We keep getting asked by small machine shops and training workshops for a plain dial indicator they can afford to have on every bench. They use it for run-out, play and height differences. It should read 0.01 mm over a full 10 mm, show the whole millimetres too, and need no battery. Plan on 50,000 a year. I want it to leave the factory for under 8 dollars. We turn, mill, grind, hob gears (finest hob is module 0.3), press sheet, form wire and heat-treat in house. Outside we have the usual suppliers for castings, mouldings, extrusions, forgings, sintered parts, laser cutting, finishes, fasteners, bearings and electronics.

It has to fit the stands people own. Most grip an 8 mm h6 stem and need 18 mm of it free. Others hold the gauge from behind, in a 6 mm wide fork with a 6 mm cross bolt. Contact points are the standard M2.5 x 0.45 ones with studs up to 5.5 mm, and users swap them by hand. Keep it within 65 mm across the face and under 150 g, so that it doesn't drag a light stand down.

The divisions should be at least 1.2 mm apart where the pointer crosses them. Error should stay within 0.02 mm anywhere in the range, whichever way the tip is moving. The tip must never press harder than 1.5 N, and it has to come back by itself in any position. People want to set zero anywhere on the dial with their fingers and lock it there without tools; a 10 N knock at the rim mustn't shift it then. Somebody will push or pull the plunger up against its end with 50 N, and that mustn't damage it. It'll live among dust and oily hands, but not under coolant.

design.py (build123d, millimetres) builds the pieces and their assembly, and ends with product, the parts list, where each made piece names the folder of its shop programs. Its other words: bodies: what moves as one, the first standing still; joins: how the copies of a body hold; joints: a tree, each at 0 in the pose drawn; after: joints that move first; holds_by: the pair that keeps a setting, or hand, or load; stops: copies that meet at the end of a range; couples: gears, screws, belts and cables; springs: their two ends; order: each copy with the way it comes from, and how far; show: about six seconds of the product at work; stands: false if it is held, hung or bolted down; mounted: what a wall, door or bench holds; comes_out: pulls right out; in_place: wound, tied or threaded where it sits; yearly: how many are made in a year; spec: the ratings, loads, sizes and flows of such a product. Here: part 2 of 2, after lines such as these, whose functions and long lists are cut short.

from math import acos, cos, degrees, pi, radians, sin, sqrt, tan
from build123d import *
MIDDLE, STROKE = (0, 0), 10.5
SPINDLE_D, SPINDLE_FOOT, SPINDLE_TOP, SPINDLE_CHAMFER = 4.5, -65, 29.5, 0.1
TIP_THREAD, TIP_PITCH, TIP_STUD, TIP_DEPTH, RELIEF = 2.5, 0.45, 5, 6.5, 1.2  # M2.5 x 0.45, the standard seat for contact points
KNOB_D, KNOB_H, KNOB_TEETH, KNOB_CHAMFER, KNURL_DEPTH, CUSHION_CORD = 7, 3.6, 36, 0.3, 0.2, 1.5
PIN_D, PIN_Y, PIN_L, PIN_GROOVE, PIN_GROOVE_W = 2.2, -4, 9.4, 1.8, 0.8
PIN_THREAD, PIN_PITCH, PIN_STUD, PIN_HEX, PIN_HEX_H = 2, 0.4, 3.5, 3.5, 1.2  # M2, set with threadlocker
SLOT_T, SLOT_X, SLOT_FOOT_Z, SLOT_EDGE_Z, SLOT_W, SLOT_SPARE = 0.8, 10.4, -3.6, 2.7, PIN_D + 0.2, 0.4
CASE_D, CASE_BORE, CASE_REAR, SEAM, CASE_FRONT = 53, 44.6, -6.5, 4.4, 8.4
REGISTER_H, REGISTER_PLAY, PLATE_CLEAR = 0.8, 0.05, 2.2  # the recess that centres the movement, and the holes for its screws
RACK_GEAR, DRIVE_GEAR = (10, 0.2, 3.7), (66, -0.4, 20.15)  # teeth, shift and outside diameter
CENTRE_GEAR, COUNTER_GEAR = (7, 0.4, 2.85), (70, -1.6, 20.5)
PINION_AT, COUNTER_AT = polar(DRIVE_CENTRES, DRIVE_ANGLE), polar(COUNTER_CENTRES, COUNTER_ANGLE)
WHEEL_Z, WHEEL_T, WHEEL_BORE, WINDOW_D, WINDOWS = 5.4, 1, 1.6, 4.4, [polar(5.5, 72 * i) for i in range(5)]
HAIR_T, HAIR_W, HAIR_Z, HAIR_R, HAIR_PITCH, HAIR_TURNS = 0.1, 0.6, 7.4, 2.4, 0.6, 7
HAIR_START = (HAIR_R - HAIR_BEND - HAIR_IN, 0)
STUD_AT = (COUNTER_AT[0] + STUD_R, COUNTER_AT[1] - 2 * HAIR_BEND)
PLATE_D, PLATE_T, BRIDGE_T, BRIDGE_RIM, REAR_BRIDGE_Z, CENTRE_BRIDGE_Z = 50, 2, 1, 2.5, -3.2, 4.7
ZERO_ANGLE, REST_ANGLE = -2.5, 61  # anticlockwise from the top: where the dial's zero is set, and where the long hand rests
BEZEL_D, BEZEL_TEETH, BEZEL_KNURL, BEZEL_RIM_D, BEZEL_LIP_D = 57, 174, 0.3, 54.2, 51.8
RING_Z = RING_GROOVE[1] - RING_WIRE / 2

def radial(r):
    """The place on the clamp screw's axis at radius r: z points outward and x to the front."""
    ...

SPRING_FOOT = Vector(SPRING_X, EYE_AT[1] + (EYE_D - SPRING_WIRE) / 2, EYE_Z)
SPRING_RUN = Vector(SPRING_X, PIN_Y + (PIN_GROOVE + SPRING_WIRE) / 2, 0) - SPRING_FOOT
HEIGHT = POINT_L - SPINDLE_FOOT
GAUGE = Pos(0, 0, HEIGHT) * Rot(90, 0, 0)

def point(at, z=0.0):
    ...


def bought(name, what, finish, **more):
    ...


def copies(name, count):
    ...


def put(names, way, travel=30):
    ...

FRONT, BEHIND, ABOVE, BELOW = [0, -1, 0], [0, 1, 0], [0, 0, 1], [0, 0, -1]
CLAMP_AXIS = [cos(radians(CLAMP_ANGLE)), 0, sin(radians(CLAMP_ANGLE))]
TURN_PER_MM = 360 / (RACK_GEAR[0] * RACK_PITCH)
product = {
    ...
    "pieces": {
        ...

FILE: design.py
        **bought("Jewel", "olive-hole ring jewel bearing 1 x 2 x 1, synthetic ruby", "#b01840 plastic", material="ruby", grams=0.01),
    },
    "bodies": {
        "case": ["Case-1"],
        "spindle": ["Spindle-1", "Contact point-1", "Ball-1", "Top knob-1", "Cushion ring-1", "Guide pin-1"],
        "rack pinion": ["Rack pinion-1", "Drive wheel-1"],
        "long hand": ["Centre pinion-1", "Long hub-1", "Long hand-1"],
        "small hand": ["Counter arbor-1", "Counter wheel-1", "Collet-1", "Small hub-1", "Small hand-1"],
        "bezel": ["Bezel-1", "Crystal-1", "Outer dial-1"],
        "clamp": ["Clamp screw-1"],
    },

    "joins": [
        *[[name, "Case-1", "press"] for name in ("Stem-1", "Upper guide-1")],
        *[[name, "Main plate-1", "press"] for name in (*copies("Long pillar", 2), *copies("Short pillar", 2), *copies("Jewel", 3), "Hairspring stud-1")],
        ["Jewel-4", "Rear bridge-1", "press"], ["Jewel-5", "Rear bridge-1", "press"], ["Jewel-6", "Centre bridge-1", "press"],
        ["Contact point-1", "Ball-1", "stake"],
        ["Drive wheel-1", "Rack pinion-1", "press"], ["Counter wheel-1", "Counter arbor-1", "press"], ["Collet-1", "Counter arbor-1", "press"],
        ["Hairspring stud-1", "Hairspring-1", "stake"],  # its inner end is staked in the collet, and turns with it
        ["Long hub-1", "Centre pinion-1", "press"], ["Long hub-1", "Long hand-1", "stake"],
        ["Small hub-1", "Counter arbor-1", "press"], ["Small hub-1", "Small hand-1", "stake"],
        ["Crystal-1", "Bezel-1", "snap"],
    ],
    "joints": [
        {"name": "plunge", "type": "slide", "on": "case", "moves": "spindle", "at": point(MIDDLE), "axis": ABOVE, "range": [0, STROKE]},
        {"name": "pinion", "type": "hinge", "on": "case", "moves": "rack pinion", "at": point(PINION_AT), "axis": FRONT},
        {"name": "hundredths", "type": "hinge", "on": "case", "moves": "long hand", "at": point(MIDDLE, WHEEL_Z), "axis": FRONT},
        {"name": "counter", "type": "hinge", "on": "case", "moves": "small hand", "at": point(COUNTER_AT), "axis": FRONT},
        {"name": "lock", "type": "screw", "on": "case", "moves": "clamp", "at": list((GAUGE * radial(CASE_D / 2)).position), "axis": CLAMP_AXIS,
         "pitch": TIP_PITCH, "range": [0, 3600], "comes_out": True},
        {"name": "zero", "type": "hinge", "on": "case", "moves": "bezel", "at": point(MIDDLE, RING_Z), "axis": FRONT,
         "after": {"lock": 180}, "holds_by": ["Clamp shoe-1", "Bezel-1"]},  # unclamped, the ring's drag holds it
    ],
    "stops": [{"joint": "plunge", "at": 0, "between": ["Cushion ring-1", "Upper guide-1"]},
              {"joint": "plunge", "at": STROKE, "between": ["Spindle-1", "Upper guide-1"]}],
    "couples": [{"follows": "pinion", "drive": "plunge", "ratio": TURN_PER_MM, "between": ["Rack pinion-1", "Spindle-1"]},
                {"follows": "hundredths", "drive": "pinion", "ratio": -DRIVE_GEAR[0] / CENTRE_GEAR[0], "between": ["Centre pinion-1", "Drive wheel-1"]},
                {"follows": "counter", "drive": "hundredths", "ratio": -CENTRE_GEAR[0] / COUNTER_GEAR[0], "between": ["Counter wheel-1", "Centre pinion-1"]}],
    "springs": [{"copy": "Return spring-1", "from": ["case", point(SPRING_FOOT)], "to": ["spindle", point(SPRING_FOOT + SPRING_RUN)]},
                {"copy": "Hairspring-1", "from": ["case", point(STUD_AT, HAIR_Z)],
                 "to": ["small hand", point((COUNTER_AT[0] + HAIR_START[0], COUNTER_AT[1] + HAIR_START[1]), HAIR_Z)]}],

    "order": [
        put("Case-1", ABOVE), put("Stem-1", BELOW), put("Upper guide-1", ABOVE),
        put("Spindle-1", BELOW, 100), put("Cushion ring-1", ABOVE), put("Top knob-1", ABOVE),
        {"group": "tip", "steps": [put("Contact point-1", BELOW), put("Ball-1", BELOW)]}, put("@tip", BELOW),
        {"put": ["Guide pin-1"], "path": [[PIN_STUD + 0.1, 0, 0], [0, 30, 0]]},  # screwed in from behind, with the spindle turned a quarter turn
        put("Return spring-1", BEHIND),  # hooked into the ledge, then stretched over the pin
        {"put": ["Slotted guide-1"], "path": [[SPINDLE_D / 2 + PIN_L - SLOT_X + 0.05, 0, 0], [0, 30, 0]]}, put(copies("Guide screw", 2), BEHIND),
        {"group": "drive", "steps": [put("Rack pinion-1", FRONT), put("Drive wheel-1", FRONT)]},
        {"group": "take-up", "steps": [put("Counter arbor-1", FRONT), put("Counter wheel-1", FRONT), put("Collet-1", FRONT), put("Hairspring-1", FRONT)]},
        {"group": "rear", "steps": [put("Rear bridge-1", FRONT), put(["Jewel-4", "Jewel-5"], FRONT)]},
        {"group": "centre", "steps": [put("Centre bridge-1", FRONT), put("Jewel-6", FRONT)]},
        {"group": "movement", "steps": [
            put("Main plate-1", BEHIND),
            put([*copies("Jewel", 3), *copies("Long pillar", 2), *copies("Short pillar", 2), "Hairspring stud-1"], BEHIND),
            put("Centre pinion-1", BEHIND), put("@drive", BEHIND), put("@take-up", BEHIND),
            put("@centre", BEHIND), put(copies("Bridge screw", 4)[2:], BEHIND), put("@rear", BEHIND), put(copies("Bridge screw", 2), BEHIND)]},
        {"put": ["@movement"], "path": [  # in its recess it is turned out of mesh to wind the hairspring, and back
            [0, -REGISTER_H - 0.05, 0], [-PINION_AT[0] - BRIDGE_RIM - SPINDLE_D / 2 - 0.1, 0, 0], [0, -30, 0]]},
        put(copies("Plate screw", 3), BEHIND),
        put("Inner dial-1", FRONT), put("Wave washer-1", FRONT), {"put": ["Bezel ring-1"], "in_place": "opened"},  # spread at its gap
        {"group": "front", "steps": [put("Bezel-1", FRONT), put("Outer dial-1", BEHIND)]},
        put("@front", FRONT),  # the dial is held in its notch through the open front
        {"group": "small", "steps": [put("Small hand-1", FRONT), put("Small hub-1", FRONT)]}, put("@small", FRONT),
        {"group": "long", "steps": [put("Long hand-1", FRONT), put("Long hub-1", FRONT)]}, put("@long", FRONT),
        put("Crystal-1", FRONT),
        put("Clamp shoe-1", CLAMP_AXIS), put("Clamp screw-1", CLAMP_AXIS),
        put("Back-1", BEHIND), put(copies("Back screw", 4), BEHIND),
    ],
    "show": [{"move": {"plunge": 1}, "seconds": 1.2}, {"move": {"lock": 180}, "seconds": 0.4}, {"move": {"zero": REST_ANGLE - ZERO_ANGLE}, "seconds": 0.8},
             {"move": {"lock": 0}, "seconds": 0.4}, {"move": {"plunge": 7}, "seconds": 2.2}, {"move": {"plunge": 0}, "seconds": 1.8}],
    "stands": False,
    "mounted": ["Stem-1"],
    "spec": {"size": [BEZEL_D, None, HEIGHT + SPINDLE_TOP + KNOB_H], "grams": 130, "mates": [["Spindle-1", "M2.5"]],
             "work": [{"drive": "plunge", "by": "finger", "out": "hundredths", "travel": 360 * STROKE}],
             "loads": [{"joint": "plunge", "newtons": 50}]},
}
